**Kick-off: replacement window for touring caravans**

Dealers need a complete replacement for the top-hinged, double-glazed side window that owners break or scratch. We expect 10,000 a year in this size. It is a mid-priced spare, so cost matters.

The vehicle keeps its hinge strip, seal and keepers. "Seal plane" below means the inner face of the shut pane.

**It must fit**
- Opening 488 × 400 mm. Its timber sides take wood screws 15 to 45 mm inside the seal plane.
- Room on the wall: 575 × 480 mm, hinge included.
- Hinge strip: a 3.6 mm bead, its centre 1.2 mm inside the seal plane, with 2 mm clear round it under a hood and 545 mm free between end caps. A hook on the bead comes free at 80 degrees.
- Two keepers, 192 mm apart and centred, upper edges 424 mm below the bead, cabin faces 21 mm inside the seal plane.

**It must do**
- Open at least 45 degrees and stop before 70.
- Stay at any opening from 100 mm at the lower edge upwards, against its own weight and a 30 N gust at that edge, after hand tightening of no more than 1 N m.
- Take a 100 N push on the lower edge at full opening, and a 100 N pull by whatever the user grips to shut it.
- Squeeze the seal by 3 mm at the keepers, where it pushes back with 60 N each. No more than 30 N of finger force per fastening.
- Have at least 12 mm of still air over three quarters of the opening.

**Limits**
- Mass 2.3 kg.
- No more than 25 mm outside the seal plane, for passing traffic, and 50 mm inside it, for the blind.
- −20 to 60 °C, rain, road spray and sun for ten years, and passes up to 2,000 m.

Processes and suppliers are open.

The designer's answer:

**What the pane has to carry**

The pane hangs from its top edge, so every push at the bottom has a lever of almost half a metre. A 100 N push at full opening makes 100 × 474 = 47,400 N·mm about the bead. Whatever holds the pane open sits much nearer the hinge and sees several times the push. That sets the fittings. The mass limit sets the glazing.

Two 3 mm sheets of glass, overlapping the opening by only 10 mm all round, weigh 508 × 420 × 6 mm × 2.5 g/cm³ = 3.2 kg. That is over the limit before any fittings. I take tinted acrylic, 3 mm, at less than half the density.

**Two skins and one joint**

Two flat sheets on a spacer frame need two cemented joints, each nearly 2 m long. If the outer sheet is formed into a shallow dome, it makes its own air space and needs one joint. The outer skin therefore has three levels: a rim turned toward the wall, a flat land for the cement, and a dome 14 mm deep inside. The flat inner skin lies on the land, and its border is the face for the vehicle's seal.

Injection moulding would need about 0.263 m² × 30 MPa = 7.9 MN of clamping force, which is too much press for 10,000 a year. Vacuum forming needs one raised tool, then a router for groove, holes and outline. It asks for sloping walls and radii of about a sheet thickness. I allow 2.8 mm for the sheet after forming.

A sealed air space would bulge on a pass. At 2,000 m the pressure falls from about 100 to 80 kPa, so the trapped air tries to grow by a quarter, which bows the skins and loads the cement. Two soft plugs with 1 mm bores let it breathe into the cabin.

**Hanging acrylic from aluminium**

The hinge is an extruded, anodised 6063 rail, 570 mm long, with a lip curled to 2 mm inside radius over the bead. The lip is cut back to 540 mm to pass between the strip's end caps.

Gluing the pane in along its whole length is the obvious joint. But over 80 K acrylic outgrows aluminium by 47 × 10⁻⁶ × 566 × 80 = 2.1 mm, and a stiff bond would shear at the ends. Instead, a groove 3 mm wide and 1.2 mm deep in the skin's top flange hangs on a key in the rail. An EPDM wedge presses it there. If the wedge is lost, a rib 0.4 mm behind the flange still keeps the groove on the 1.1 mm key. Elastic adhesive over the middle 50 mm fixes the pane endwise, and the rest slides.

**Holding it open**

A notched stay holds only in steps, and the brief wants any angle. I choose a telescopic stay clamped by a knob, on the right seen from the cabin. Its pivots lie 30 mm inside the seal plane, 139 and 340 mm below the bead. With 100 mm of stroke the pane opens 54.8 degrees, and the stay then acts 142 mm from the hinge. The 100 N push becomes 47,400 / 142 = 335 N.

With the upper pivot only 100 mm below the bead, the same stroke opens 69 degrees, one short of the limit, and the stop load rises to 460 N. I keep 139.

Holding is hardest at small openings. At 100 mm the stay's lever is only 74 mm, so the gust gives 30 × 474 / 74 = 192 N, and the weight adds about 14 N. An M5 bolt at 1 N m presses with roughly 1 / (0.2 × 0.005) = 1,000 N. The rod is gripped on two sides, so at a friction of 0.15 it holds about 300 N.

The tube is 12 × 0.8 mm and the rod 8.5 mm solid, both 6063 stock, sawn, drilled and then anodised. The bolt presses a die-cast zinc shoe, so its end doesn't dig into the rod. An acetal plug on the rod's lower end meets a shoulder in the collar and ends the travel. The collar is bonded to the tube over 14 mm, so the stop load shears the bond at 335 / (π × 12 × 14) = 0.6 MPa.

**Drawing it on to the seal**

A sliding bolt with a ramp would do the pulling-in, but the fingers would feel all of it. A ramp rising 3.8 mm in 8.5 needs about 60 × tan 35° = 42 N with friction, over the 30 N allowed. On a quarter-turn lever the same ramp works at 17.5 mm and the fingers at 60 mm, which makes 12 N. The springs' friction adds an estimated 6 N.

Three disc springs under each lever press with 220 N. The seal's 60 N at the tongue would lift the hub at 60 × (17.5 + 8.1) / 8.1 = 190 N, so the lever stays seated as drawn. But 0.1 mm of creep or tolerance takes the springs to 190 N too, so their well must be shallower. Wings on its journal stop it after 90 degrees.

The levers are also what people will grip to shut the pane. A 100 N pull at 60 mm gives about 65 MPa where the handle becomes a plain U section, and I estimate 75 MPa at the worst corner. Conditioned glass-filled nylon bears about 110 at 23 °C, but less at 60.

**Fixing to acrylic**

A glued stay bracket would peel. At full opening the load gives about 2.4 MPa at the edge of a 45 × 16 mm foot, in a joint that reaches 60 °C. So each fitting is screwed through both skins to a cap outside. The caps lie in bays where the dome steps inward and the skins touch, so no fitting hole opens the air space. Each cap's rim lands on the pane and squeezes its 3 mm EPDM gasket to 2.4 mm.

Caps, latch bases, levers, brackets, eye, collar and knob are injection moulded in PA6-GF30. Their volumes, 10,000 to 30,000 a year, pay for moulds. Nut and knob bolt are moulded in. Screws, disc springs, pins, nut, bolt and vent plugs are bought in standard sizes.

**Putting it together**

1. Anneal both skins, cement them and push in the vent plugs.
2. Slide the rail on from the end, add the adhesive at the middle and push the wedge in from below.
3. Fit gaskets and caps from outside. Lay each latch's two screws in its base before the lever covers one, then add springs, washer and spindle screw from behind. Screw the latches and the pane bracket to the caps.
4. Pin the wall bracket to the bare rod, clamped on an anvil so the press force stays out of the nylon. Add collar, plug, tube, eye and knob, then pin the eye to the pane bracket.

**Against the brief**

- Overall size: met, 570 × 477.5 mm in 575 × 480. The 540 mm lip fits the strip's 545, the tongues lap the keepers by 8.5, and the wall screws enter at 30.
- Opening: met, 54.8 degrees, between 45 and 70.
- Holding: met on paper, about 300 N against 206 N at the worst opening. Friction is to be tested.
- Push at full opening: to be tested. The tube bears 335 / (2 × 3 × 0.8) = 70 MPa at the stay pin, of about 170. The bond, the nylon brackets and the acrylic, where I estimate 15 to 19 MPa, still need limits for 60 °C.
- Pull to shut: estimated 75 MPa in the lever, to be tested at 60 °C, with a deeper handle if it fails. The pull also tips the lever, at 100 × 68.1 / 8.1 = 840 N against its springs' 220; what journal and screw then bear has to be worked out.
- Seal squeeze: just the 3 mm, as the tongue's face meets the keeper at 21 mm. The tongue must be thickened by the tolerances and the lever's give. Finger force: about 18 N, to be tested.
- Air: met, 14 mm over about 88% of the opening, for 12 over 75%. There is none at the three bays.
- Mass: met, about 2.0 kg of 2.3.
- Projection: met, 19.8 mm of 25 outside, at the dome, and 42 mm of 50 inside, at the knob.
- Passes: met, as 0.6 litre leaves by the vents in ten minutes at under 1 Pa. Cold, heat, rain, road spray and ten years of sun are to be tested, with nut and knob bolt made stainless.
- Cost: not costed; to be priced before release.

Some weak spots stay open. The cemented land is 8.4 mm or more wide to the edge, but only 4.4 mm remains between a fitting hole and the air space. Acrylic is notch-sensitive, and a hard knock can crack it: a knock test at −20 °C must decide on wider bays. The inner skin also lies in place turned over, and only its stay holes show the mistake, so it needs a mark. The knob can be screwed right out, though nut and shoe stay behind; its bolt needs a stop. Some of the fitting screws leave little room for a robot's driver, which must be sized.

design.py (build123d, millimetres) builds the pieces and their assembly, and ends with product, the parts list, where each made piece names the folder of its shop programs. Its other words: bodies: what moves as one, the first standing still; joins: how the copies of a body hold; joints: a tree, each at 0 in the pose drawn; after: joints that move first; holds_by: the pair that keeps a setting, or hand, or load; flexible: thin and springy; stops: copies that meet at the end of a range; loops: pins that close a linkage; order: each copy with the way it comes from, and how far; show: about six seconds of the product at work; stands: false if it is held, hung or bolted down; mounted: what a wall, door or bench holds; comes_out: pulls right out; tube: a soft hose that may be pinched shut; hosted: borne by the machine named in part_of; part_of: the larger machine; yearly: how many are made in a year; spec: the ratings, loads, sizes and flows of such a product.

FILE: design.py
"""Top-hinged, double-glazed caravan window with two lever latches and a knob-clamped telescopic stay."""
import math

from build123d import *

# The cabin face of the inner skin is y = 0. Wall strip, wall seal and keepers belong to the caravan.

DRAFT = 1
WALL = 2.2

# Pane
PANE_W, PANE_H, PANE_R = 566, 464, 24
SKIN, FORMED = 3, 2.8  # both sheets, and what forming leaves of the outer one
TRAY_EDGE, TRAY_TOP, TRAY_R = 6, 441, 18
TRAY_STEP, TRAY_SLOPE = 5, 38
DOME_W, DOME_LOW, DOME_TOP, DOME_R = 498, 30, 424, 45
AIR_GAP, DOME_SLOPE = 14, 33
FORM_R, FORM_MARGIN = 3, 40  # least radius and border of the forming tool
BAY_W, BAY_BACK, BAY_R, BAY_MOUTH_R = 54, 11.5, 7, 14
INNER_EDGE, INNER_TOP, INNER_R = 12, 435.5, 13
PANE_HOLE = 8  # room for the acrylic to grow round the caps' pins
VENT_X, VENT_Z, VENT_D = 226, 357, 6  # the air gap breathes into the cabin through two plugs
VENT_HEAD_D, VENT_HEAD_H, VENT_L, VENT_BORE = 8.5, 1, 5.5, 1
GROOVE_Z, GROOVE_W, GROOVE_DEEP, GROOVE_R = 458.5, 3, 1.2, 0.5  # the pane hangs by this groove on the rail's key

# Hinge rail and its insert
RAIL_L, LIP_L = 570, 540
RAIL_LOW, RAIL_H, RAIL_WALL = 449, 19, 1.5
CURL_R, CURL_UP, CURL_ANGLE = 2, 25, 165  # the lip curls over a 3.6 bead on the wall strip and under its hood, and turns 80 degrees there
RIDGE_UP = 20.5
KEY_W, KEY_H = 2.5, 1.1
GUARD_UP, GUARD_PLAY = 13.5, 0.4  # a rib that keeps the groove on the key even without the insert
BARB, BARB_UP = 0.4, 1.2  # keeps the insert in
WEDGE_GAP, WEDGE_T, WEDGE_H = 2.2, 2.7, 10  # the insert is a glazing wedge on the cabin side, drawn unsqueezed
INSERT_LIP = 2
CHANNEL = FORMED + WEDGE_GAP
CHANNEL_H = PANE_H + 1.5 - RAIL_LOW
RAIL_T = CHANNEL + 2 * RAIL_WALL
RAIL_Y = SKIN - TRAY_STEP + FORMED - CHANNEL / 2
CURL_OUT = CHANNEL / 2 - CURL_R
HINGE_Y, HINGE_Z = RAIL_Y + CURL_OUT, RAIL_LOW + CURL_UP

# Fixings: a cap outside, two screws from inside
LATCH_X, LATCH_Z = 96, 53
STAY_X, STAY_Z = 228, 156
PITCH = 20
CAP_L, CAP_W, CAP_R = 44, 16, 4
CAP_T, CAP_RIM, CAP_PIN_D, PILOT_D, PILOT_L = 3, 1.2, 7.4, 2.9, 11
PIN_UP, TAKE_UP = 1.5, 1  # the caps' pins end short of their recesses' floors, so the screws clamp sheets of any thickness
GASKET_T, GASKET_W, GASKET_R, SQUEEZE = 3, 12.6, 6, 0.6  # 40 Shore A, peroxide-cured to spare the acrylic
CAP_HOLLOW = GASKET_T - SQUEEZE  # the cap's rim lands on the pane and so sets the squeeze
CAP_Y = SKIN + FORMED
LATCH_SEAT, BRACKET_SEAT, SEAT_D, CLEAR_D = 5.5, 8.5, 7.2, 3.8

# Latch, measured from its pivot
PIVOT_UP = 8
BASE_L, BASE_H, BASE_LOW, BASE_EAVES, BASE_PEAK_R = 44, 8, -15, -2.5, 9.5
TOWER_D, TOWER_H = 18, 16
JOURNAL_D, SPINDLE_D, SPINDLE_PLAY, SPINDLE_PILOT = 9.6, 6, 0.3, 2.5
WING_R, WING_ANGLE, WING_H = 7, 50, 7
WELL_D, WELL_H, SPINDLE_END = 13.2, 6.2, 4.2
WASHER_D, WASHER_T, SLOT_L, SLOT_W, SLOT_R = 11, 1.2, 6.2, 3.1, 0.5  # the washer is keyed to the spindle, so it can't undo the screw
DISCS, DISC_OD, DISC_ID, DISC_T = 3, 12.5, 6.2, 0.5  # DIN 2093 B, stacked alternately
DISC_H = (WELL_H - SPINDLE_END) / DISCS  # 0.85 when free: they press with 220 N, which the seal's push doesn't overcome
HUB_D, PLATE_Z, PLATE_T, HANDLE_Z = 16.6, 25, 3, 19
HANDLE_X, HANDLE_W, HANDLE_L = -12, 7.2, 68
TONGUE_L, TONGUE_LOW = 19.5, -8
RAMP_H, RAMP_W = 4, 8.5  # draws the pane on to its seal
LEVER_TURN = 90

# Stay
STAY_OFF, LOW_PIVOT, TOP_PIVOT = 30, 134, 335
PIVOTS = TOP_PIVOT - LOW_PIVOT
STROKE = 100
TUBE_D, TUBE_WALL, ROD_D = 12, 0.8, 8.5
TUBE_BORE = TUBE_D - 2 * TUBE_WALL
PIN_D, PIN_PLAY, PIN_TIGHT, SLIDE_PLAY = 3, 0.2, 0.02, 0.3
PIVOT_PIN_L, HOOK_PIN_L = 12, 16  # solid pins, whose grooved middle is tight in the eye and the rod; their ends turn in the cheeks
EYE_PIN_UP = 6
BRACKET_L, BRACKET_W, BRACKET_H, BRACKET_WALL = 45, 16, 12, 2.5
FORK_W, FORK_GAP, FORK_R, FORK_FOOT = 14, 5, 5.5, 13
EYE_T, EYE_R, EYE_NECK, EYE_FLANGE = 4.5, 4.8, 8.5, 1.5
SPIGOT_L, SPIGOT_BORE = 12, 5.5
COLLAR_D, COLLAR_UP, COLLAR_DOWN, COLLAR_R = 18, 8, 21, 3
COLLAR_SEAT, BOND = 14, 0.05  # the tube is bonded into a socket and butts on its shoulder
KNOB_Z, BOSS_D, BOSS_L = 318, 13.5, 14
BOLT_D, BOLT_L, BOLT_PITCH = 5, 12, 0.8
HEX_AF, HEAD_H, NUT_H = 8, 3.5, 4.7  # ISO 4017 and ISO 4032, M5
SHOE_TIP, SHOE_END, NUT_AT = 2.9, 6.5, 6.8  # from the rod's axis
SHOE_L, SHOE_W = 6.5, 7  # too wide to enter its slot crosswise
KNOB_D, KNOB_H, KNOB_NECK_D, KNOB_NECK_L = 24, 8, 14, 3
FLUTES, FLUTE_R, FLUTE_DEEP = 6, 9, 1
ROD_OVER = 4
PLUG_L, PLUG_BORE = 22, 4.2
PLUG_SCREW_D, PLUG_SCREW_L, THREAD_L, TAP_DRILL, TAP_DRILL_L = 4, 30, 10, 3.3, 14  # M4
HOOK_X, HOOK_GAP, HOOK_LOW, HOOK_R = 9, 9, 4.5, 9.5  # the wall bracket, measured from the upper pivot
ARM_LOW, ARM_TOP, HOOK_DEEP = 6.2, 10.5, 18
LEG_IN, LEG_OUT, LEG_L = 9.7, 16, 43
WALL_HOLES, WALL_HOLE_D, WALL_SINK_D = (-14, -36), 4.2, 8  # for 4 mm wood screws in the side of the opening
POCKETS, POCKET_W = ((2, 8, 7.7), (-25, 11, 3.3)), 11  # middle, length and depth, in the face on the wall
TUBE_LOW = LOW_PIVOT + EYE_NECK + EYE_FLANGE
TUBE_TOP = KNOB_Z - COLLAR_DOWN + COLLAR_SEAT
TUBE_L = TUBE_TOP - TUBE_LOW
ROD_LOW = TUBE_TOP - STROKE
ROD_L = TOP_PIVOT + ROD_OVER - ROD_LOW

ON_FLOOR = (Align.CENTER, Align.CENTER, Align.MIN)
HANGING = (Align.CENTER, Align.CENTER, Align.MAX)
FROM_EDGE = (Align.CENTER, Align.MIN)
SCREWS = [(-PITCH / 2, 0), (PITCH / 2, 0)]
FIXINGS = [(-LATCH_X, LATCH_Z, 0), (LATCH_X, LATCH_Z, 0), (STAY_X, STAY_Z, 90)]  # x, z, angle
HOLES = [(x + u * math.cos(math.radians(a)), z + u * math.sin(math.radians(a))) for x, z, a in FIXINGS for u, _ in SCREWS]
VENTS = [(-VENT_X, VENT_Z), (VENT_X, VENT_Z)]


def corner(a, b, c):
    """The angle between the sides a and b of a triangle."""
    return math.degrees(math.acos((a**2 + b**2 - c**2) / (2 * a * b)))


UPPER, LOWER = (math.hypot(HINGE_Y + STAY_OFF, HINGE_Z - z) for z in (TOP_PIVOT, LOW_PIVOT))  # from the hinge to the stay's pivots
OPEN = corner(UPPER, LOWER, PIVOTS + STROKE) - corner(UPPER, LOWER, PIVOTS)
SWING = corner(LOWER, PIVOTS + STROKE, UPPER) - corner(LOWER, PIVOTS, UPPER)


def rounded(*corners):
    """A face in the open sketch, through corners (x, y, radius)."""
    with BuildLine() as outline:
        FilletPolyline([c[:2] for c in corners], radius=[c[2] for c in corners], close=True)
    return make_face(outline.edges())


def sectors(radius, angle, middle):
    """Two opposite sectors in the open sketch."""
    with BuildLine() as outline:
        arc = CenterArc((0, 0), radius, middle - angle / 2, angle)
        Polyline(arc @ 1, (0, 0), arc @ 0)
    add(make_face(outline.edges()).rotate(Axis.Z, 180))


def across(z, y=0):
    """The place of a cross hole along x."""
    return Location((0, y, z), (0, 90, 0))


def edges_at(part, z):
    return part.edges().filter_by(lambda e: abs(e.bounding_box().min.Z - z) + abs(e.bounding_box().max.Z - z) < 0.01)


def relief(lift):
    """All that lies on the cabin side of the outer skin (lift 0) or of its outer face (lift FORMED), seen from outside. The land is z = 0."""
    half, bay = DOME_W / 2, BAY_W / 2
    bays = [(-half, STAY_Z + bay, BAY_MOUTH_R), (BAY_BACK - STAY_X, STAY_Z + bay, BAY_R),
            (BAY_BACK - STAY_X, STAY_Z - bay, BAY_R), (-half, STAY_Z - bay, BAY_MOUTH_R), (-half, DOME_LOW, DOME_R)]
    for x in (-LATCH_X, LATCH_X):
        bays += [(x - bay, DOME_LOW, BAY_MOUTH_R), (x - bay, LATCH_Z + BAY_BACK, BAY_R),
                 (x + bay, LATCH_Z + BAY_BACK, BAY_R), (x + bay, DOME_LOW, BAY_MOUTH_R)]
    with BuildPart() as form:
        with Locations((0, PANE_H / 2, lift - TRAY_STEP)):
            Box(PANE_W + 2 * FORM_MARGIN, PANE_H + 2 * FORM_MARGIN, 2 * SKIN, align=HANGING)
        with BuildSketch(Plane.XY.offset(lift - TRAY_STEP)):
            with Locations((0, TRAY_EDGE)):
                RectangleRounded(PANE_W - 2 * TRAY_EDGE, TRAY_TOP - TRAY_EDGE, TRAY_R, align=FROM_EDGE)
            if lift:
                offset(amount=lift * math.tan(math.radians(45 - TRAY_SLOPE / 2)))
        extrude(amount=TRAY_STEP, taper=TRAY_SLOPE)
        with BuildSketch(Plane.XY.offset(lift)):
            rounded((half, DOME_LOW, DOME_R), (half, DOME_TOP, DOME_R), (-half, DOME_TOP, DOME_R), *bays)
            if lift:
                offset(amount=lift * math.tan(math.radians(45 - DOME_SLOPE / 2)))
        extrude(amount=AIR_GAP, taper=DOME_SLOPE)
        flange, land, dome = form.faces().filter_by(Axis.Z).sort_by(Axis.Z)[1:]
        fillet(flange.inner_wires()[0].edges() + land.inner_wires()[0].edges(), FORM_R + FORMED - lift)
        flange, land, dome = form.faces().filter_by(Axis.Z).sort_by(Axis.Z)[1:]
        fillet(land.outer_wire().edges() + dome.outer_wire().edges(), FORM_R + lift)
    return form.part


def make_outer_skin():
    with BuildPart() as skin:
        with BuildSketch(Plane.XY.offset(-TRAY_STEP)) as outline:
            Rectangle(PANE_W, PANE_H, align=FROM_EDGE)
            fillet(outline.vertices().group_by(Axis.Y)[0], PANE_R)
        extrude(amount=TRAY_STEP + AIR_GAP + 2 * SKIN)
        add(relief(FORMED), mode=Mode.INTERSECT)
        add(relief(0), mode=Mode.SUBTRACT)
        with Locations(*[(-x, z) for x, z in HOLES]):
            Hole(PANE_HOLE / 2)
        with BuildSketch(Plane.YZ):
            with Locations((GROOVE_Z, FORMED - TRAY_STEP)):
                RectangleRounded(GROOVE_W, 2 * GROOVE_DEEP, GROOVE_R)
        extrude(amount=PANE_W, both=True, mode=Mode.SUBTRACT)
    return skin.part


def make_inner_skin():
    with BuildPart() as skin:
        with BuildSketch():
            with Locations((0, INNER_EDGE)):
                RectangleRounded(PANE_W - 2 * INNER_EDGE, INNER_TOP - INNER_EDGE, INNER_R, align=FROM_EDGE)
        extrude(amount=SKIN)
        with Locations(*HOLES):
            Hole(PANE_HOLE / 2)
        with Locations(*VENTS):
            Hole(VENT_D / 2)
    return skin.part


def rail_section():
    side, curl = CHANNEL / 2, CURL_R + RAIL_WALL / 2
    with BuildSketch() as section:
        rounded((-RAIL_T / 2, 0, 0.5), (RAIL_T / 2, 0, 0.5), (RAIL_T / 2, CURL_UP, 0), (side, CURL_UP, 0), (side, RAIL_H, 0), (-RAIL_T / 2, RAIL_H, 1.2))
        Rectangle(CHANNEL, CHANNEL_H, align=FROM_EDGE, mode=Mode.SUBTRACT)
        with Locations((side, GROOVE_Z - RAIL_LOW + (GROOVE_W - KEY_W) / 2)):
            RectangleRounded(2 * KEY_H, KEY_W, GROOVE_R)
        with Locations((side - FORMED - GUARD_PLAY, GUARD_UP)):
            RectangleRounded(WEDGE_GAP + GUARD_PLAY, RAIL_WALL, 0.6, align=(Align.MAX, Align.CENTER))
        with Locations((-side - BARB / 2, BARB_UP)):
            Circle(1.5 * BARB)
        SlotArc(CenterArc((CURL_OUT, CURL_UP), curl, 0, CURL_ANGLE, mode=Mode.PRIVATE), RAIL_WALL)
        with Locations((side, RIDGE_UP)):
            Circle(RAIL_WALL / 2)
    return section.sketch


def make_hinge_rail():
    with BuildPart() as rail:
        with BuildSketch(Plane.YZ):
            add(rail_section())
        extrude(amount=RAIL_L / 2, both=True)
        with Locations((-RAIL_L / 2, 0, RAIL_H), (RAIL_L / 2, 0, RAIL_H)):
            Box(RAIL_L - LIP_L, 2 * RAIL_T, CURL_UP, align=ON_FLOOR, mode=Mode.SUBTRACT)
    return rail.part


def insert_section():
    flange, waist = WEDGE_GAP - CHANNEL / 2, 2 * BARB_UP
    with BuildSketch() as section:
        rounded((flange, -INSERT_LIP, 0.3), (flange, WEDGE_H, 0.4), (flange - 1.2, WEDGE_H, 0.4), (flange - WEDGE_T, 0.7 * WEDGE_H, 1),
                (flange - WEDGE_T, waist, 0.3), (-CHANNEL / 2, waist, 0), (-CHANNEL / 2, 0, 0), (0.5 - RAIL_T / 2, 0, 0.6), (0.5 - RAIL_T / 2, -INSERT_LIP, 0.8))
    return section.sketch


def make_rail_insert():
    with BuildPart() as insert:
        with BuildSketch(Plane.YZ):
            add(insert_section())
        extrude(amount=PANE_W / 2, both=True)
    return insert.part


def make_cap():
    with BuildPart() as cap:
        with BuildSketch():
            RectangleRounded(CAP_L, CAP_W, CAP_R)
        extrude(amount=CAP_HOLLOW + CAP_T, taper=2 * DRAFT)
        fillet(edges_at(cap, CAP_HOLLOW + CAP_T), 1.5)
        with BuildSketch():
            RectangleRounded(CAP_L - 2 * CAP_RIM, CAP_W - 2 * CAP_RIM, CAP_R - CAP_RIM)
        extrude(amount=CAP_HOLLOW, taper=2 * DRAFT, mode=Mode.SUBTRACT)
        with BuildSketch(Plane.XY.offset(CAP_HOLLOW)):
            with Locations(*SCREWS):
                Circle(CAP_PIN_D / 2)
        extrude(amount=-CAP_HOLLOW - CAP_Y - PIN_UP, taper=DRAFT)
        with BuildSketch(Plane.XY.offset(-CAP_Y - PIN_UP)):
            with Locations(*SCREWS):
                Circle(PILOT_D / 2)
        extrude(amount=PILOT_L, taper=0.6 * DRAFT, mode=Mode.SUBTRACT)
    return cap.part


def make_cap_gasket():
    with BuildPart() as gasket:
        with BuildSketch():
            RectangleRounded(PITCH + GASKET_W, GASKET_W, GASKET_R)
            with Locations(*SCREWS):
                Circle(CAP_PIN_D / 2, mode=Mode.SUBTRACT)
        extrude(amount=GASKET_T)
    return gasket.part


def screw_seats(height, *places):
    """Holes for a fitting's screws: a recess for the cap's pin below, a seat and room for the driver above."""
    with BuildPart() as seats:
        with Locations(*places):
            Cylinder(CAP_PIN_D / 2, PIN_UP + TAKE_UP, align=ON_FLOOR)
            Cylinder(CLEAR_D / 2, height, align=ON_FLOOR)
        with Locations(Plane.XY.offset(height)), Locations(*places):
            Cone(SEAT_D / 2, SEAT_D / 2 + 0.6, STAY_OFF + FORK_R, align=ON_FLOOR)
    return seats.part


def make_latch_base():
    screws = [(x, -PIVOT_UP) for x, _ in SCREWS]
    half, ridge = BASE_L / 2, BASE_PEAK_R + 1.5
    with BuildPart() as base:
        with BuildSketch():
            rounded((-half, BASE_LOW, 1.5), (half, BASE_LOW, 1.5), (half, BASE_EAVES, 2), (0, ridge, BASE_PEAK_R), (-half, BASE_EAVES, 2))
        extrude(amount=BASE_H, taper=DRAFT)
        fillet(edges_at(base, BASE_H), 0.6)
        with BuildSketch(Plane.XY.offset(BASE_H - 1)):
            Circle(TOWER_D / 2)
        extrude(amount=TOWER_H - BASE_H + 1, taper=DRAFT)
        with BuildSketch(Plane.XY.offset(BASE_H - WALL)):  # cored from the pane's side
            end, low = half - WALL, BASE_LOW + WALL
            rounded((end, low, 1), (end, -4, 1), (8, 3, 0.8), (8.5, -2.5, 1), (15, -3, 5), (15, low, 1))
            mirror(about=Plane.YZ)
            with Locations((0, low)):
                RectangleRounded(9.5, 4.5, 1, align=FROM_EDGE)
        extrude(amount=WALL - BASE_H, taper=-DRAFT, mode=Mode.SUBTRACT)
        with BuildSketch():
            Circle(WELL_D / 2)
        extrude(amount=WELL_H, taper=DRAFT, mode=Mode.SUBTRACT)
        with BuildSketch(Plane.XY.offset(TOWER_H)):  # a quarter turn's room for the lever's wings
            sectors(WING_R + SPINDLE_PLAY, WING_ANGLE + LEVER_TURN, -LEVER_TURN / 2)
            Circle((JOURNAL_D + SPINDLE_PLAY) / 2)
        extrude(amount=-WING_H - SPINDLE_PLAY, taper=0.6 * DRAFT, mode=Mode.SUBTRACT)
        Hole((SPINDLE_D + SPINDLE_PLAY) / 2)
        add(screw_seats(LATCH_SEAT, *screws), mode=Mode.SUBTRACT)
    return base.part


def make_lever():
    left, right = HANDLE_X - HANDLE_W / 2, HANDLE_X + HANDLE_W / 2
    with BuildPart() as lever:
        with BuildSketch(Plane.XY.offset(PLATE_Z)) as outline:
            rounded((left + 0.2, HANDLE_L, 3.3), (left, 13.5, 14), (-2.5, TONGUE_LOW, 5), (TONGUE_L, TONGUE_LOW, 4), (TONGUE_L, 4.5, 3),
                    (15, 7.5, 3), (8, 0.5, 1), (right + 0.4, 17, 14), (right - 0.2, HANDLE_L, 3.3))
        extrude(amount=PLATE_T, taper=2 * DRAFT)
        fillet(edges_at(lever, PLATE_Z + PLATE_T), 1)
        with BuildSketch(Plane.XY.offset(PLATE_Z)):  # the tongue's bearing face
            add(outline.sketch_local)
            split(bisect_by=Plane.YZ)
        extrude(amount=-RAMP_H, taper=2 * DRAFT)
        with BuildSketch(Plane.YZ):
            with Locations((TONGUE_LOW, PLATE_Z - RAMP_H)):
                Polygon((0, 0), (RAMP_W, 0), (0, RAMP_H - 0.2), align=None)
        extrude(amount=TONGUE_L, mode=Mode.SUBTRACT)
        with BuildSketch(Plane.XY.offset(PLATE_Z - RAMP_H)):  # cored
            rounded((10, -3, 1), (TONGUE_L - 3.5, -3, 1), (TONGUE_L - 3.5, 4, 1), (10, -1, 1))
        extrude(amount=RAMP_H, taper=DRAFT, mode=Mode.SUBTRACT)
        with BuildSketch(Plane.XY.offset(PLATE_Z)):
            add(outline.sketch_local)
            Rectangle(HANDLE_L, 2 * HANDLE_L, align=(Align.MAX, Align.MIN), mode=Mode.INTERSECT)
        extrude(amount=HANDLE_Z - PLATE_Z, taper=DRAFT)
        with BuildSketch(Plane.XY.offset(HANDLE_Z)):  # cored from behind, short of the hub, so the walls widen into it
            rounded((left + WALL, HANDLE_L - WALL, 1.2), (left + WALL, 14, 10), (-9, 7, 1), (-7, 9, 1),
                    (right - WALL, 16.5, 14), (right - WALL, HANDLE_L - WALL, 1.2))
        extrude(amount=PLATE_Z - HANDLE_Z, taper=DRAFT, mode=Mode.SUBTRACT)
        with BuildSketch(Plane.XY.offset(PLATE_Z)):
            Circle(HUB_D / 2)
        extrude(amount=TOWER_H - PLATE_Z, taper=DRAFT)
        with BuildSketch(Plane.XY.offset(PLATE_Z)) as hollow:
            sectors(HUB_D / 2 - WALL + 0.2, 170 - WING_ANGLE, 90)
            Circle(JOURNAL_D / 2 + 0.3, mode=Mode.SUBTRACT)
            fillet(hollow.vertices(), 0.5)
        extrude(amount=TOWER_H - PLATE_Z, taper=-DRAFT, mode=Mode.SUBTRACT)
        with BuildSketch(Plane.XY.offset(TOWER_H)):  # journal, and wings that stop the turn
            sectors(WING_R, WING_ANGLE, 0)
            Circle(JOURNAL_D / 2)
        extrude(amount=-WING_H, taper=0.6 * DRAFT)
        with Locations((0, 0, SPINDLE_END)):
            Cone(SPINDLE_D / 2 - 0.05, SPINDLE_D / 2, TOWER_H - WING_H - SPINDLE_END, align=ON_FLOOR)
            Cone(SPINDLE_PILOT / 2, SPINDLE_PILOT / 2 - 0.2, PLATE_Z - SPINDLE_END - 1, align=ON_FLOOR, mode=Mode.SUBTRACT)
        with BuildSketch(Plane.XY.offset(SPINDLE_END)):  # two lugs in the washer's slot
            Rectangle(SLOT_L, SLOT_W - 0.1)
            Circle(SPINDLE_D / 2 - 0.1, mode=Mode.INTERSECT)
            Rectangle(SLOT_W, SLOT_L, mode=Mode.SUBTRACT)
        extrude(amount=0.2 - WASHER_T)
    return lever.part


def make_spindle_washer():
    with BuildPart() as washer:
        with BuildSketch():
            Circle(WASHER_D / 2)
            RectangleRounded(SLOT_L, SLOT_W, SLOT_R, mode=Mode.SUBTRACT)
        extrude(amount=WASHER_T)
    return washer.part


def fork_side():
    """The side of the pane bracket's fork: along the stay, and up from the pane."""
    pivot, top = LOW_PIVOT - STAY_Z, STAY_OFF + FORK_R
    with BuildSketch() as side:
        rounded((-BRACKET_L / 2 + 0.5, 0, 0), (-FORK_FOOT, 0, 0), (pivot + FORK_R - 0.5, top, FORK_R - 0.2), (pivot - FORK_R - 0.7, top, FORK_R - 0.2))
    return side.sketch

def make_pane_bracket():
    screws = [(0, u) for u, _ in SCREWS]
    with BuildPart() as bracket:
        with BuildSketch(Plane.YZ):
            add(fork_side())
        extrude(amount=FORK_W / 2, both=True)
        with BuildSketch(Plane.XZ):
            Trapezoid(FORK_W - 0.1, STAY_OFF + 2 * FORK_R, 90 - 0.6 * DRAFT, align=FROM_EDGE)
            with Locations((0, BRACKET_H)):
                Trapezoid(FORK_GAP + 0.2, STAY_OFF, 90 + 0.6 * DRAFT, align=FROM_EDGE, mode=Mode.SUBTRACT)
        extrude(amount=BRACKET_L, mode=Mode.INTERSECT)
        with BuildPart() as foot:  # its edges are rounded before it joins the fork
            with BuildSketch():
                RectangleRounded(BRACKET_W, BRACKET_L, 0.9)
            extrude(amount=BRACKET_H, taper=DRAFT)
            fillet(edges_at(foot, BRACKET_H), 0.6)
        with BuildSketch() as pockets:
            Rectangle(BRACKET_W - 2 * BRACKET_WALL, BRACKET_L - 2 * BRACKET_WALL)
            with Locations(*screws):
                Circle(SEAT_D / 2 + 2, mode=Mode.SUBTRACT)
            fillet(pockets.vertices(), 0.8)
        extrude(amount=BRACKET_H - BRACKET_WALL, taper=DRAFT, mode=Mode.SUBTRACT)
        add(screw_seats(BRACKET_SEAT, *screws), mode=Mode.SUBTRACT)
        with Locations(across(STAY_OFF, LOW_PIVOT - STAY_Z)):
            Hole((PIN_D + PIN_PLAY) / 2)
    return bracket.part


def make_stay_eye():
    shoulder = EYE_NECK + EYE_FLANGE
    with BuildPart() as eye:
        with BuildSketch():
            Circle(EYE_R)
            Rectangle(2 * EYE_R, EYE_NECK + 0.5, align=FROM_EDGE)
        extrude(amount=EYE_T / 2, both=True)
        with BuildSketch(Plane.XZ.offset(-EYE_NECK)):
            Circle(TUBE_D / 2)
        extrude(amount=-EYE_FLANGE)
        with BuildSketch(Plane.XZ.offset(-shoulder)):
            Circle((TUBE_BORE - PIN_PLAY) / 2)
        extrude(amount=-SPIGOT_L)
        chamfer(eye.edges().group_by(Axis.Y)[-1], 0.5)
        with BuildSketch(Plane.XZ.offset(-shoulder - SPIGOT_L)):
            Circle(SPIGOT_BORE / 2)
        extrude(amount=SPIGOT_L - 1, taper=DRAFT, mode=Mode.SUBTRACT)
        Hole((PIN_D - PIN_TIGHT) / 2)
        with Locations((0, shoulder + EYE_PIN_UP)):
            Hole(PIN_D / 2)
    return eye.part


def make_stay_tube():
    with BuildPart() as tube:
        Cylinder(TUBE_D / 2, TUBE_L, align=ON_FLOOR)
        Hole(TUBE_BORE / 2)
        with Locations(across(EYE_PIN_UP)):
            Hole(PIN_D / 2)
    return tube.part


def make_stay_rod():
    with BuildPart() as rod:
        Cylinder(ROD_D / 2, ROD_L, align=ON_FLOOR)
        with Locations(across(ROD_L - ROD_OVER)):
            Hole(PIN_D / 2)
        Cylinder(PLUG_SCREW_D / 2, THREAD_L, align=ON_FLOOR, mode=Mode.SUBTRACT)
        Cylinder(TAP_DRILL / 2, TAP_DRILL_L, align=ON_FLOOR, mode=Mode.SUBTRACT)
        with Locations((0, 0, TAP_DRILL_L)):
            Cone(TAP_DRILL / 2, 0, 0.3 * TAP_DRILL, align=ON_FLOOR, mode=Mode.SUBTRACT)
    return rod.part


def make_guide_plug():
    with BuildPart() as plug:
        with BuildSketch(Plane.XZ):
            Circle((TUBE_BORE - SLIDE_PLAY) / 2)
        extrude(amount=-PLUG_L)
        with BuildSketch(Plane.XZ):
            Circle(PLUG_BORE / 2)
        extrude(amount=-PLUG_L, taper=-0.6 * DRAFT, mode=Mode.SUBTRACT)
    return plug.part


def nut_in_collar():
    return Location((-NUT_AT, 0, 0), (0, -90, 0)) * make_nut()


def make_collar():
    seat_top, socket, guide = COLLAR_SEAT - COLLAR_DOWN, TUBE_D / 2 + BOND, (ROD_D + SLIDE_PLAY) / 2
    with BuildPart() as collar:
        with BuildSketch():
            rounded((0, -COLLAR_DOWN, 0), (COLLAR_D / 2, -COLLAR_DOWN, 0.8), (COLLAR_D / 2, COLLAR_UP, COLLAR_R), (0, COLLAR_UP, 0))
        revolve(axis=Axis.Y)
        with BuildSketch(Plane.YZ):
            Circle(BOSS_D / 2)
        extrude(amount=-BOSS_L)
        fillet(collar.edges().filter_by(GeomType.BSPLINE), 0.8)
        with BuildSketch():
            Polygon((0, -COLLAR_DOWN), (socket + 0.15, -COLLAR_DOWN), (socket, seat_top), (guide, seat_top), (guide, COLLAR_UP), (0, COLLAR_UP), align=None)
        revolve(axis=Axis.Y, mode=Mode.SUBTRACT)
        with BuildSketch(Plane.YZ.offset(-NUT_AT - NUT_H)):
            Circle((BOLT_D + SLIDE_PLAY) / 2)
        extrude(amount=-BOSS_L, mode=Mode.SUBTRACT)
        with BuildSketch(Plane.YZ):
            Circle(BOLT_D / 2)
        extrude(amount=-BOSS_L, mode=Mode.SUBTRACT)
        add(nut_in_collar(), mode=Mode.SUBTRACT)  # the nut is moulded in
        add(shoe_slot(), mode=Mode.SUBTRACT)
    return collar.part


def shoe_slot():
    """Open toward the pane. It keeps the shoe from turning, and the rod in the shoe's saddle keeps it in."""
    with BuildPart() as slot:
        with Locations((-NUT_AT, 0, (SHOE_W + SLIDE_PLAY) / 2)):
            Box(NUT_AT - SHOE_TIP + 0.2, SHOE_L + SLIDE_PLAY, COLLAR_D, align=(Align.MIN, Align.CENTER, Align.MAX))
        draft(slot.faces().filter_by(Axis.Y) + [slot.faces().sort_by(Axis.X)[-1]], Plane.XY.offset(SHOE_W / 2), 0.6 * DRAFT)
    return slot.part


def make_shoe():
    with BuildPart() as shoe:
        with BuildSketch(Plane.XY.offset(SHOE_END)):
            RectangleRounded(SHOE_W, SHOE_L, 0.5)
        extrude(amount=SHOE_TIP - SHOE_END, taper=1.5 * DRAFT)
        Cylinder(ROD_D / 2, 2 * SHOE_L, rotation=(90, 0, 0), mode=Mode.SUBTRACT)
    return shoe.part


def make_knob():
    with BuildPart() as knob:
        with BuildSketch() as grip:
            Circle(KNOB_D / 2)
            with PolarLocations(KNOB_D / 2 + FLUTE_R - FLUTE_DEEP, FLUTES):
                Circle(FLUTE_R, mode=Mode.SUBTRACT)
            fillet(grip.vertices(), 2)
        extrude(amount=KNOB_H, taper=2 * DRAFT)
        fillet(edges_at(knob, KNOB_H), 1.2)
        with BuildSketch(Plane.XZ):  # cored rim
            with Locations((KNOB_NECK_D / 2 + 1, 0)):
                Trapezoid(2, KNOB_H - WALL, 90 - 2 * DRAFT, align=FROM_EDGE)
        revolve(axis=Axis.Z, mode=Mode.SUBTRACT)
        Cone(KNOB_NECK_D / 2 - 0.2, KNOB_NECK_D / 2, KNOB_NECK_L, align=HANGING)
        add(make_knob_bolt(), mode=Mode.SUBTRACT)
    return knob.part


def wall_pockets():
    with BuildPart() as pockets:
        for y, length, depth in POCKETS:
            with BuildSketch(Plane.YZ.offset(LEG_OUT)):
                with Locations((y, 0)):
                    RectangleRounded(length, POCKET_W, 1.5)
            extrude(amount=-depth, taper=DRAFT)
    return pockets.part


def make_wall_bracket():
    gap = HOOK_GAP / 2
    with BuildPart() as bracket:
        with BuildSketch():
            rounded((-HOOK_X, -HOOK_LOW - 2, 1), (-gap, -HOOK_LOW - 2, 1), (-gap, ARM_LOW, 2.5), (gap, ARM_LOW, 2.5), (gap, -HOOK_LOW, 1), (LEG_IN, -HOOK_LOW, 1),
                    (LEG_IN, -LEG_L, 1), (LEG_OUT, -LEG_L, 1), (LEG_OUT, ARM_TOP, 6), (-HOOK_X, ARM_TOP, 2))
        extrude(amount=HOOK_DEEP / 2, taper=0.6 * DRAFT)
        fillet(edges_at(bracket, HOOK_DEEP / 2), 0.8)
        with BuildSketch(Plane.YZ):  # the hook's round end
            with Locations((HOOK_R - HOOK_LOW, 0)):
                Rectangle(2 * HOOK_R, 3 * HOOK_R, align=(Align.MAX, Align.CENTER))
                Circle(HOOK_R, mode=Mode.SUBTRACT)
        extrude(amount=-HOOK_X - 1, mode=Mode.SUBTRACT)
        with BuildSketch(Plane.YZ):  # the leg's round end
            with Locations((HOOK_R - LEG_L, 0)):
                Rectangle(2 * HOOK_R, 3 * HOOK_R, align=(Align.MAX, Align.CENTER))
                Circle(HOOK_R - 0.1, mode=Mode.SUBTRACT)
        extrude(amount=LEG_OUT + 1, mode=Mode.SUBTRACT)
        mirror(about=Plane.XY)
        add(wall_pockets(), mode=Mode.SUBTRACT)
        with Locations(across(0)):
            Hole((PIN_D + PIN_PLAY) / 2)
        with Locations(*[Location((LEG_IN, y, 0), (0, -90, 0)) for y in WALL_HOLES]):
            CounterSinkHole(WALL_HOLE_D / 2, WALL_SINK_D / 2, counter_sink_angle=90)
    return bracket.part


def tapping_screw(d, length, head_d, head_h):
    with BuildPart() as screw:
        with BuildSketch(Plane.XZ):
            rounded((0, -length, 0), (0.1 * d, -length, 0), (d / 2, 0.8 * d - length, 0), (d / 2, 0, 0), (head_d / 2, 0, 0), (head_d / 2, head_h, head_h / 2), (0, head_h, 0))
        revolve(axis=Axis.Z)
        with BuildSketch(Plane.XY.offset(head_h)):
            Rectangle(d, d / 4)
            Rectangle(d / 4, d)
        extrude(amount=-0.6 * head_h, mode=Mode.SUBTRACT)
    return screw.part


def grooved_pin(length):
    """ISO 8742, as driven in: the ridges beside the three grooves of its middle third bite into the hole."""
    with BuildPart() as pin:
        Cylinder(PIN_D / 2, length, align=HANGING)
        chamfer(pin.edges().filter_by(GeomType.CIRCLE), 0.3)
        with Locations((0, 0, -length / 2)):
            with PolarLocations(PIN_D / 2, 3):
                Box(0.4, 0.4, length / 3, rotation=(0, 0, 45), mode=Mode.SUBTRACT)
    return pin.part


def make_latch_screw():
    return tapping_screw(3.5, 13, 6.6, 2.9)


def make_bracket_screw():
    return tapping_screw(3.5, 16, 6.6, 2.9)


def make_spindle_screw():
    return tapping_screw(2.9, 13, 5.5, 2.4)


def make_disc_spring():
    """As pressed, about the middle of its height."""
    half = DISC_H / 2
    with BuildPart() as disc:
        with BuildSketch(Plane.XZ):
            Polygon((DISC_OD / 2, -half), (DISC_OD / 2, DISC_T - half), (DISC_ID / 2, half), (DISC_ID / 2, half - DISC_T), align=None)
        revolve(axis=Axis.Z)
    return disc.part


def make_vent_plug():
    r = VENT_D / 2
    with BuildPart() as plug:
        with BuildSketch(Plane.XZ):
            rounded((VENT_BORE / 2, VENT_HEAD_H, 0), (VENT_BORE / 2, 0, 0), (r - 1.2, 0, 0), (r - 1.2, -VENT_L, 0), (r - 0.4, -VENT_L, 0), (r + 0.4, -SKIN - 0.5, 0),
                    (r, -SKIN, 0), (r, 0, 0), (VENT_HEAD_D / 2, 0, 0), (VENT_HEAD_D / 2, VENT_HEAD_H, 0.8))
        revolve(axis=Axis.Z)
    return plug.part


def make_stay_pin():
    """ISO 13337, as driven in, flush with the tube."""
    with BuildPart() as pin:
        Cylinder(PIN_D / 2, TUBE_D, align=HANGING)
        chamfer(pin.edges().filter_by(GeomType.CIRCLE), 0.5, 0.15)
        Hole(PIN_D / 2 - 0.3)
        Box(0.12 * PIN_D, PIN_D, TUBE_D, align=(Align.CENTER, Align.MAX, Align.MAX), mode=Mode.SUBTRACT)
    return pin.part


def make_pivot_pin():
    return grooved_pin(PIVOT_PIN_L)


def make_hook_pin():
    return grooved_pin(HOOK_PIN_L)


def make_plug_screw():
    with BuildPart() as screw:
        Cylinder(7 / 2, 4, align=ON_FLOOR)
        with BuildSketch(Plane.XY.offset(4)):
            RegularPolygon(3 / 2, 6, major_radius=False)
        extrude(amount=-2.2, mode=Mode.SUBTRACT)
        Cylinder(PLUG_SCREW_D / 2, PLUG_SCREW_L, align=HANGING)
        chamfer(edges_at(screw, -PLUG_SCREW_L), 0.45)
    return screw.part


def make_knob_bolt():
    with BuildPart() as bolt:
        with BuildSketch():
            RegularPolygon(HEX_AF / 2, 6, major_radius=False)
        extrude(amount=HEAD_H)
        Cylinder(BOLT_D / 2, BOLT_L, align=HANGING)
        chamfer(edges_at(bolt, -BOLT_L), 0.6)
    return bolt.part


def make_nut():
    with BuildPart() as nut:
        with BuildSketch():
            RegularPolygon(HEX_AF / 2, 6, major_radius=False, rotation=90)
        extrude(amount=NUT_H)
        Hole(BOLT_D / 2)
    return nut.part


def inside(x, z, off=0, turn=0):
    """A place off the inner skin, with its z toward the cabin."""
    return Location((x, -off, z), (90, 0, turn))


def outside(x, z, y, turn=0):
    """A place with its z away from the cabin."""
    return Location((x, y, z), (90, 180, turn))


def on_stay(z, left=None):
    """A place on the stay's axis; or left of it, with its z toward the pane's middle."""
    return Location((STAY_X, -STAY_OFF, z)) if left is None else Location((STAY_X - left, -STAY_OFF, z), (0, -90, 0))


LATCHES = [inside(x, LATCH_Z + PIVOT_UP) for x in (-LATCH_X, LATCH_X)]

if __name__ == "__main__":
    cap, gasket, vent_plug = make_cap(), make_cap_gasket(), make_vent_plug()
    latch_screw, bracket_screw = make_latch_screw(), make_bracket_screw()
    base, lever = make_latch_base(), make_lever()
    disc, washer, spindle_screw = make_disc_spring(), make_spindle_washer(), make_spindle_screw()
    assembly = Compound(children=[
        outside(0, 0, SKIN) * make_outer_skin(),  # Outer skin-1
        inside(0, 0, -SKIN) * make_inner_skin(),  # Inner skin-1
        *[inside(x, z) * vent_plug for x, z in VENTS],  # Vent plug
        Location((0, RAIL_Y, RAIL_LOW)) * make_rail_insert(),  # Rail insert-1
        Location((0, RAIL_Y, RAIL_LOW)) * make_hinge_rail(),  # Hinge rail-1
        *[outside(x, z, CAP_Y, a) * gasket for x, z, a in FIXINGS],  # Cap gasket
        *[outside(x, z, CAP_Y, a) * cap for x, z, a in FIXINGS],  # Cap
        *[inside(x, z, LATCH_SEAT) * latch_screw for x, z in HOLES[:4]],  # Latch screw
        *[inside(x, z, BRACKET_SEAT) * bracket_screw for x, z in HOLES[4:]],  # Bracket screw
        *[at * base for at in LATCHES],  # Latch base
        *[at * lever for at in LATCHES],  # Lever
        *[at * Pos(Z=WELL_H - (k + 0.5) * DISC_H) * Rot(X=180 * (k + 1)) * disc for at in LATCHES for k in range(DISCS)],  # Disc spring
        *[at * Pos(Z=SPINDLE_END - WASHER_T) * washer for at in LATCHES],  # Spindle washer
        *[at * Pos(Z=SPINDLE_END - WASHER_T) * Rot(X=180) * spindle_screw for at in LATCHES],  # Spindle screw
        inside(STAY_X, STAY_Z) * make_pane_bracket(),  # Pane bracket-1
        on_stay(LOW_PIVOT, PIVOT_PIN_L / 2) * make_pivot_pin(),  # Pivot pin-1
        on_stay(TUBE_LOW + EYE_PIN_UP, TUBE_D / 2) * Rot(Z=90) * make_stay_pin(),  # Stay pin-1
        on_stay(LOW_PIVOT, 0) * Rot(Z=-90) * make_stay_eye(),  # Stay eye-1
        on_stay(TUBE_LOW) * make_stay_tube(),  # Stay tube-1
        inside(STAY_X, KNOB_Z, STAY_OFF) * make_collar(),  # Collar-1
        on_stay(KNOB_Z, 0) * Rot(Z=90) * make_shoe(),  # Shoe-1
        inside(STAY_X, KNOB_Z, STAY_OFF) * nut_in_collar(),  # Nut-1
        on_stay(KNOB_Z, SHOE_END + BOLT_L) * make_knob_bolt(),  # Knob bolt-1
        on_stay(KNOB_Z, SHOE_END + BOLT_L) * make_knob(),  # Knob-1
        on_stay(ROD_LOW) * make_stay_rod(),  # Stay rod-1
        inside(STAY_X, ROD_LOW - PLUG_L, STAY_OFF) * make_guide_plug(),  # Guide plug-1
        on_stay(ROD_LOW - PLUG_L) * Rot(X=180) * make_plug_screw(),  # Plug screw-1
        inside(STAY_X, TOP_PIVOT, STAY_OFF) * make_wall_bracket(),  # Wall bracket-1
        on_stay(TOP_PIVOT, HOOK_PIN_L / 2) * make_hook_pin(),  # Hook pin-1
    ])


def copies(name, *numbers):
    return [f"{name}-{n}" for n in numbers or (1,)]


def put(names, way, travel):
    return {"put": names, "from": way, "travel": travel}


def latch_steps(n):
    """The base's two screws are laid in before the lever covers one of them."""
    behind = [*copies("Disc spring", *range(DISCS * (n - 1) + 1, DISCS * n + 1)), f"Spindle washer-{n}", f"Spindle screw-{n}"]
    return [{"put": [f"Latch base-{n}"]}, put(copies("Latch screw", 2 * n - 1, 2 * n), CABIN, 25), put([f"Lever-{n}"], CABIN, 20),
            *[put([name], OUTSIDE, 30) for name in behind]]


CABIN, OUTSIDE, LEFT, ABOVE, BELOW = [0, -1, 0], [0, 1, 0], [-1, 0, 0], [0, 0, 1], [0, 0, -1]
TINTED = {"material": "acrylic", "finish": "#4a3520 clear"}
NYLON = {"material": "PA6-GF30", "finish": "black plastic"}
STAINLESS = {"material": "stainless steel 304", "finish": "stainless steel"}
PIN_STEEL = {"material": "stainless steel 420", "finish": "stainless steel"}
ANODISED = {"material": "aluminium 6063-T6", "finish": "aluminium"}
EPDM = {"material": "rubber EPDM", "finish": "black rubber"}

product = {
    "name": "Top-hinged caravan window",
    "yearly": 10000,
    "part_of": "caravan",
    "stands": False,
    "mounted": ["Wall bracket-1"],  # its screws are driven with the stay drawn out
    "pieces": {
        "Outer skin": {"folder": "outer_skin", **TINTED},
        "Inner skin": {"folder": "inner_skin", **TINTED},
        "Hinge rail": {"folder": "hinge_rail", **ANODISED},
        "Rail insert": {"folder": "rail_insert", **EPDM},
        "Cap": {"folder": "cap", **NYLON},
        "Cap gasket": {"folder": "cap_gasket", **EPDM},
        "Latch base": {"folder": "latch_base", **NYLON},
        "Lever": {"folder": "lever", **NYLON},
        "Spindle washer": {"folder": "spindle_washer", **STAINLESS},
        "Pane bracket": {"folder": "pane_bracket", **NYLON},
        "Stay eye": {"folder": "stay_eye", **NYLON},
        "Stay tube": {"folder": "stay_tube", **ANODISED},
        "Stay rod": {"folder": "stay_rod", **ANODISED},
        "Guide plug": {"folder": "guide_plug", "material": "acetal (POM)", "finish": "white plastic"},
        "Collar": {"folder": "collar", **NYLON},
        "Shoe": {"folder": "shoe", "material": "zinc", "finish": "zinc"},
        "Knob": {"folder": "knob", **NYLON},
        "Wall bracket": {"folder": "wall_bracket", **NYLON},
        "Latch screw": {"bought": "TAPPING 3.5x13", **STAINLESS},
        "Bracket screw": {"bought": "TAPPING 3.5x16", **STAINLESS},
        "Spindle screw": {"bought": "TAPPING 2.9x13", **STAINLESS},
        "Disc spring": {"bought": "disc spring DIN 2093 B, 12.5 x 6.2 x 0.5, 293 N", "material": "stainless spring steel 301",
                        "finish": "stainless steel", "flexible": True},
        "Vent plug": {"bought": "soft vent plug for a 6 mm hole, with a 1 mm breather", "material": "TPE", "finish": "#4a3520 clear"},
        "Knob bolt": {"bought": "ISO4017 M5x12"},
        "Nut": {"bought": "ISO4032 M5"},
        "Plug screw": {"bought": "ISO4762 M4x30", **STAINLESS},
        "Stay pin": {"bought": "slotted spring pin ISO 13337 3 x 12, light duty, 3.5 kN", **PIN_STEEL},
        "Pivot pin": {"bought": "grooved pin ISO 8742 3 x 12", **STAINLESS},
        "Hook pin": {"bought": "grooved pin ISO 8742 3 x 16", **STAINLESS},
    },
    "bodies": {
        "wall": ["Wall bracket-1"],
        "pane": ["Outer skin-1", "Inner skin-1", "Hinge rail-1", "Rail insert-1", "Pane bracket-1", *copies("Vent plug", 1, 2), *copies("Latch base", 1, 2),
                 *copies("Disc spring", *range(1, 2 * DISCS + 1)), *copies("Cap", 1, 2, 3), *copies("Cap gasket", 1, 2, 3),
                 *copies("Latch screw", 1, 2, 3, 4), *copies("Bracket screw", 1, 2)],
        "left lever": ["Lever-1", "Spindle washer-1", "Spindle screw-1"],
        "right lever": ["Lever-2", "Spindle washer-2", "Spindle screw-2"],
        "tube": ["Stay tube-1", "Stay eye-1", "Collar-1", "Nut-1", "Shoe-1", "Stay pin-1", "Pivot pin-1"],
        "rod": ["Stay rod-1", "Guide plug-1", "Plug screw-1", "Hook pin-1"],
        "knob": ["Knob-1", "Knob bolt-1"],
    },
    "joins": [
        ["Inner skin-1", "Outer skin-1", "glue"],  # acrylic cement; both skins are annealed first
        *[[plug, "Inner skin-1", "snap"] for plug in copies("Vent plug", 1, 2)],
        # The key carries the pane. 50 mm of elastic adhesive, gunned into the insert's gap at the middle, fix it endwise; toward the ends it can grow
        ["Hinge rail-1", "Outer skin-1", "glue"],
        ["Rail insert-1", "Hinge rail-1", "snap"],
        ["Pivot pin-1", "Stay eye-1", "press"],
        ["Stay pin-1", "Stay eye-1", "press"],
        ["Stay pin-1", "Stay tube-1", "press"],
        ["Hook pin-1", "Stay rod-1", "press"],
        ["Plug screw-1", "Stay rod-1", "glue"],  # threadlocker on the screw's thread
        ["Collar-1", "Stay tube-1", "glue"],  # two-part acrylic adhesive; the pane's weight bears on the socket's shoulder
        ["Collar-1", "Nut-1", "overmould"],
        ["Knob-1", "Knob bolt-1", "overmould"],
    ],
    "joints": [
        # Shut, the pane lies on the wall's seal. With the stay off the wall it lifts to 80 degrees and slides out of the strip
        {"name": "open", "type": "hinge", "on": "wall", "moves": "pane", "at": [0, HINGE_Y, HINGE_Z], "axis": [1, 0, 0],
         "range": [0, OPEN], "hosted": True, "after": {"knob": 180}},
        {"name": "stay swing", "type": "hinge", "on": "pane", "moves": "tube", "at": [STAY_X, -STAY_OFF, LOW_PIVOT], "axis": [1, 0, 0],
         "range": [0, SWING], "after": {"knob": 180}},
        # With the pane shut the stay has 4.5 to spare before the collar meets the wall bracket
        {"name": "stay", "type": "slide", "on": "tube", "moves": "rod", "at": [STAY_X, -STAY_OFF, TUBE_TOP], "axis": ABOVE,
         "range": [0, STROKE], "after": {"knob": 180}, "holds_by": ["Shoe-1", "Stay rod-1"]},
        {"name": "knob", "type": "screw", "on": "tube", "moves": "knob", "at": [STAY_X - NUT_AT, -STAY_OFF, KNOB_Z], "axis": LEFT,
         "pitch": BOLT_PITCH, "range": [0, 360 * (NUT_AT + NUT_H - SHOE_END) / BOLT_PITCH], "comes_out": True},
        *[{"name": f"{side} latch", "type": "hinge", "on": "pane", "moves": f"{side} lever", "at": [x, -TOWER_H, LATCH_Z + PIVOT_UP], "axis": OUTSIDE,
           "range": [0, LEVER_TURN], "holds_by": [f"Disc spring-{DISCS * n}", f"Spindle washer-{n}"]} for n, side, x in ((1, "left", -LATCH_X), (2, "right", LATCH_X))],
    ],
    "loops": [{"between": ["rod", "wall"], "at": [STAY_X, -STAY_OFF, TOP_PIVOT], "axis": [1, 0, 0]}],
    "stops": [
        {"joint": "stay", "at": STROKE, "between": ["Guide plug-1", "Collar-1"]},
        {"joint": "knob", "at": 0, "between": ["Knob bolt-1", "Shoe-1"]},
        *[{"joint": f"{side} latch", "at": at, "between": [f"Lever-{n}", f"Latch base-{n}"]} for n, side in ((1, "left"), (2, "right")) for at in (0, LEVER_TURN)],
    ],

    "order": [
        {"put": ["Outer skin-1"]},
        put(["Inner skin-1"], CABIN, 20),
        put(copies("Vent plug", 1, 2), CABIN, 15),
        put(["Hinge rail-1"], LEFT, RAIL_L + 10),
        put(["Rail insert-1"], BELOW, 15),
        put(copies("Cap gasket", 1, 2, 3), OUTSIDE, 25),
        put(copies("Cap", 1, 2, 3), OUTSIDE, 30),
        {"group": "left latch", "steps": latch_steps(1)},
        put(["@left latch"], CABIN, 20),  # the screw under the tongue is driven with the lever turned down
        {"group": "right latch", "steps": latch_steps(2)},
        put(["@right latch"], CABIN, 20),
        put(["Pane bracket-1"], CABIN, 20),
        put(copies("Bracket screw", 1, 2), CABIN, 40),
        # The bare rod is clamped on a V-anvil that reaches under the bracket's leg, up to its cheek, so the pin's force doesn't pass through the nylon
        {"group": "rod", "steps": [{"put": ["Stay rod-1"]}, put(["Wall bracket-1"], ABOVE, 60), put(["Hook pin-1"], LEFT, 25)]},
        {"group": "knob", "steps": [{"put": ["Knob bolt-1"]}, put(["Knob-1"], LEFT, 15)]},  # the knob is moulded in place
        {"group": "collar", "steps": [{"put": ["Nut-1"]}, put(["Collar-1"], OUTSIDE, 20), put(["Shoe-1"], OUTSIDE, 15)]},  # moulded round the nut
        {"group": "stay", "steps": [
            {"put": ["@rod"]},
            put(["@collar"], BELOW, ROD_L),
            put(["Guide plug-1"], BELOW, 15),
            put(["Plug screw-1"], BELOW, 35),
            put(["Stay tube-1"], BELOW, TUBE_L),
            put(["Stay eye-1"], BELOW, 20),
            put(["Stay pin-1"], LEFT, 20),
            put(["@knob"], LEFT, 15),
        ]},
        put(["@stay"], CABIN, 30),
        put(["Pivot pin-1"], LEFT, 20),
    ],
    "spec": {
        "size": [RAIL_L, None, HINGE_Z + CURL_R + RAIL_WALL],
        "grams": 2000,
        "loads": [
            {"on": "Lever-1", "newtons": 60, "way": CABIN, "at": [TONGUE_L - 2 - LATCH_X, RAMP_H - PLATE_Z, LATCH_Z + PIVOT_UP]},  # the seal's push on each tongue
            {"on": "Stay eye-1", "newtons": 100, "way": ABOVE},
            {"joint": "open", "newtons": 100},  # a hand against the stops
            {"joint": "left latch", "newtons": 100},
        ],
    },
    "show": [
        {"move": {"left latch": LEVER_TURN, "right latch": LEVER_TURN}, "seconds": 0.8},
        {"move": {"left latch": 0, "right latch": 0}, "seconds": 0.8},
        {"move": {"knob": 180}, "seconds": 0.5},
        {"move": {"open": OPEN - 1}, "seconds": 1.5},
        {"move": {"knob": 0}, "seconds": 0.6},
        {"move": {"knob": 180}, "seconds": 0.6},
        {"move": {"open": 0}, "seconds": 1.2},
    ],
}
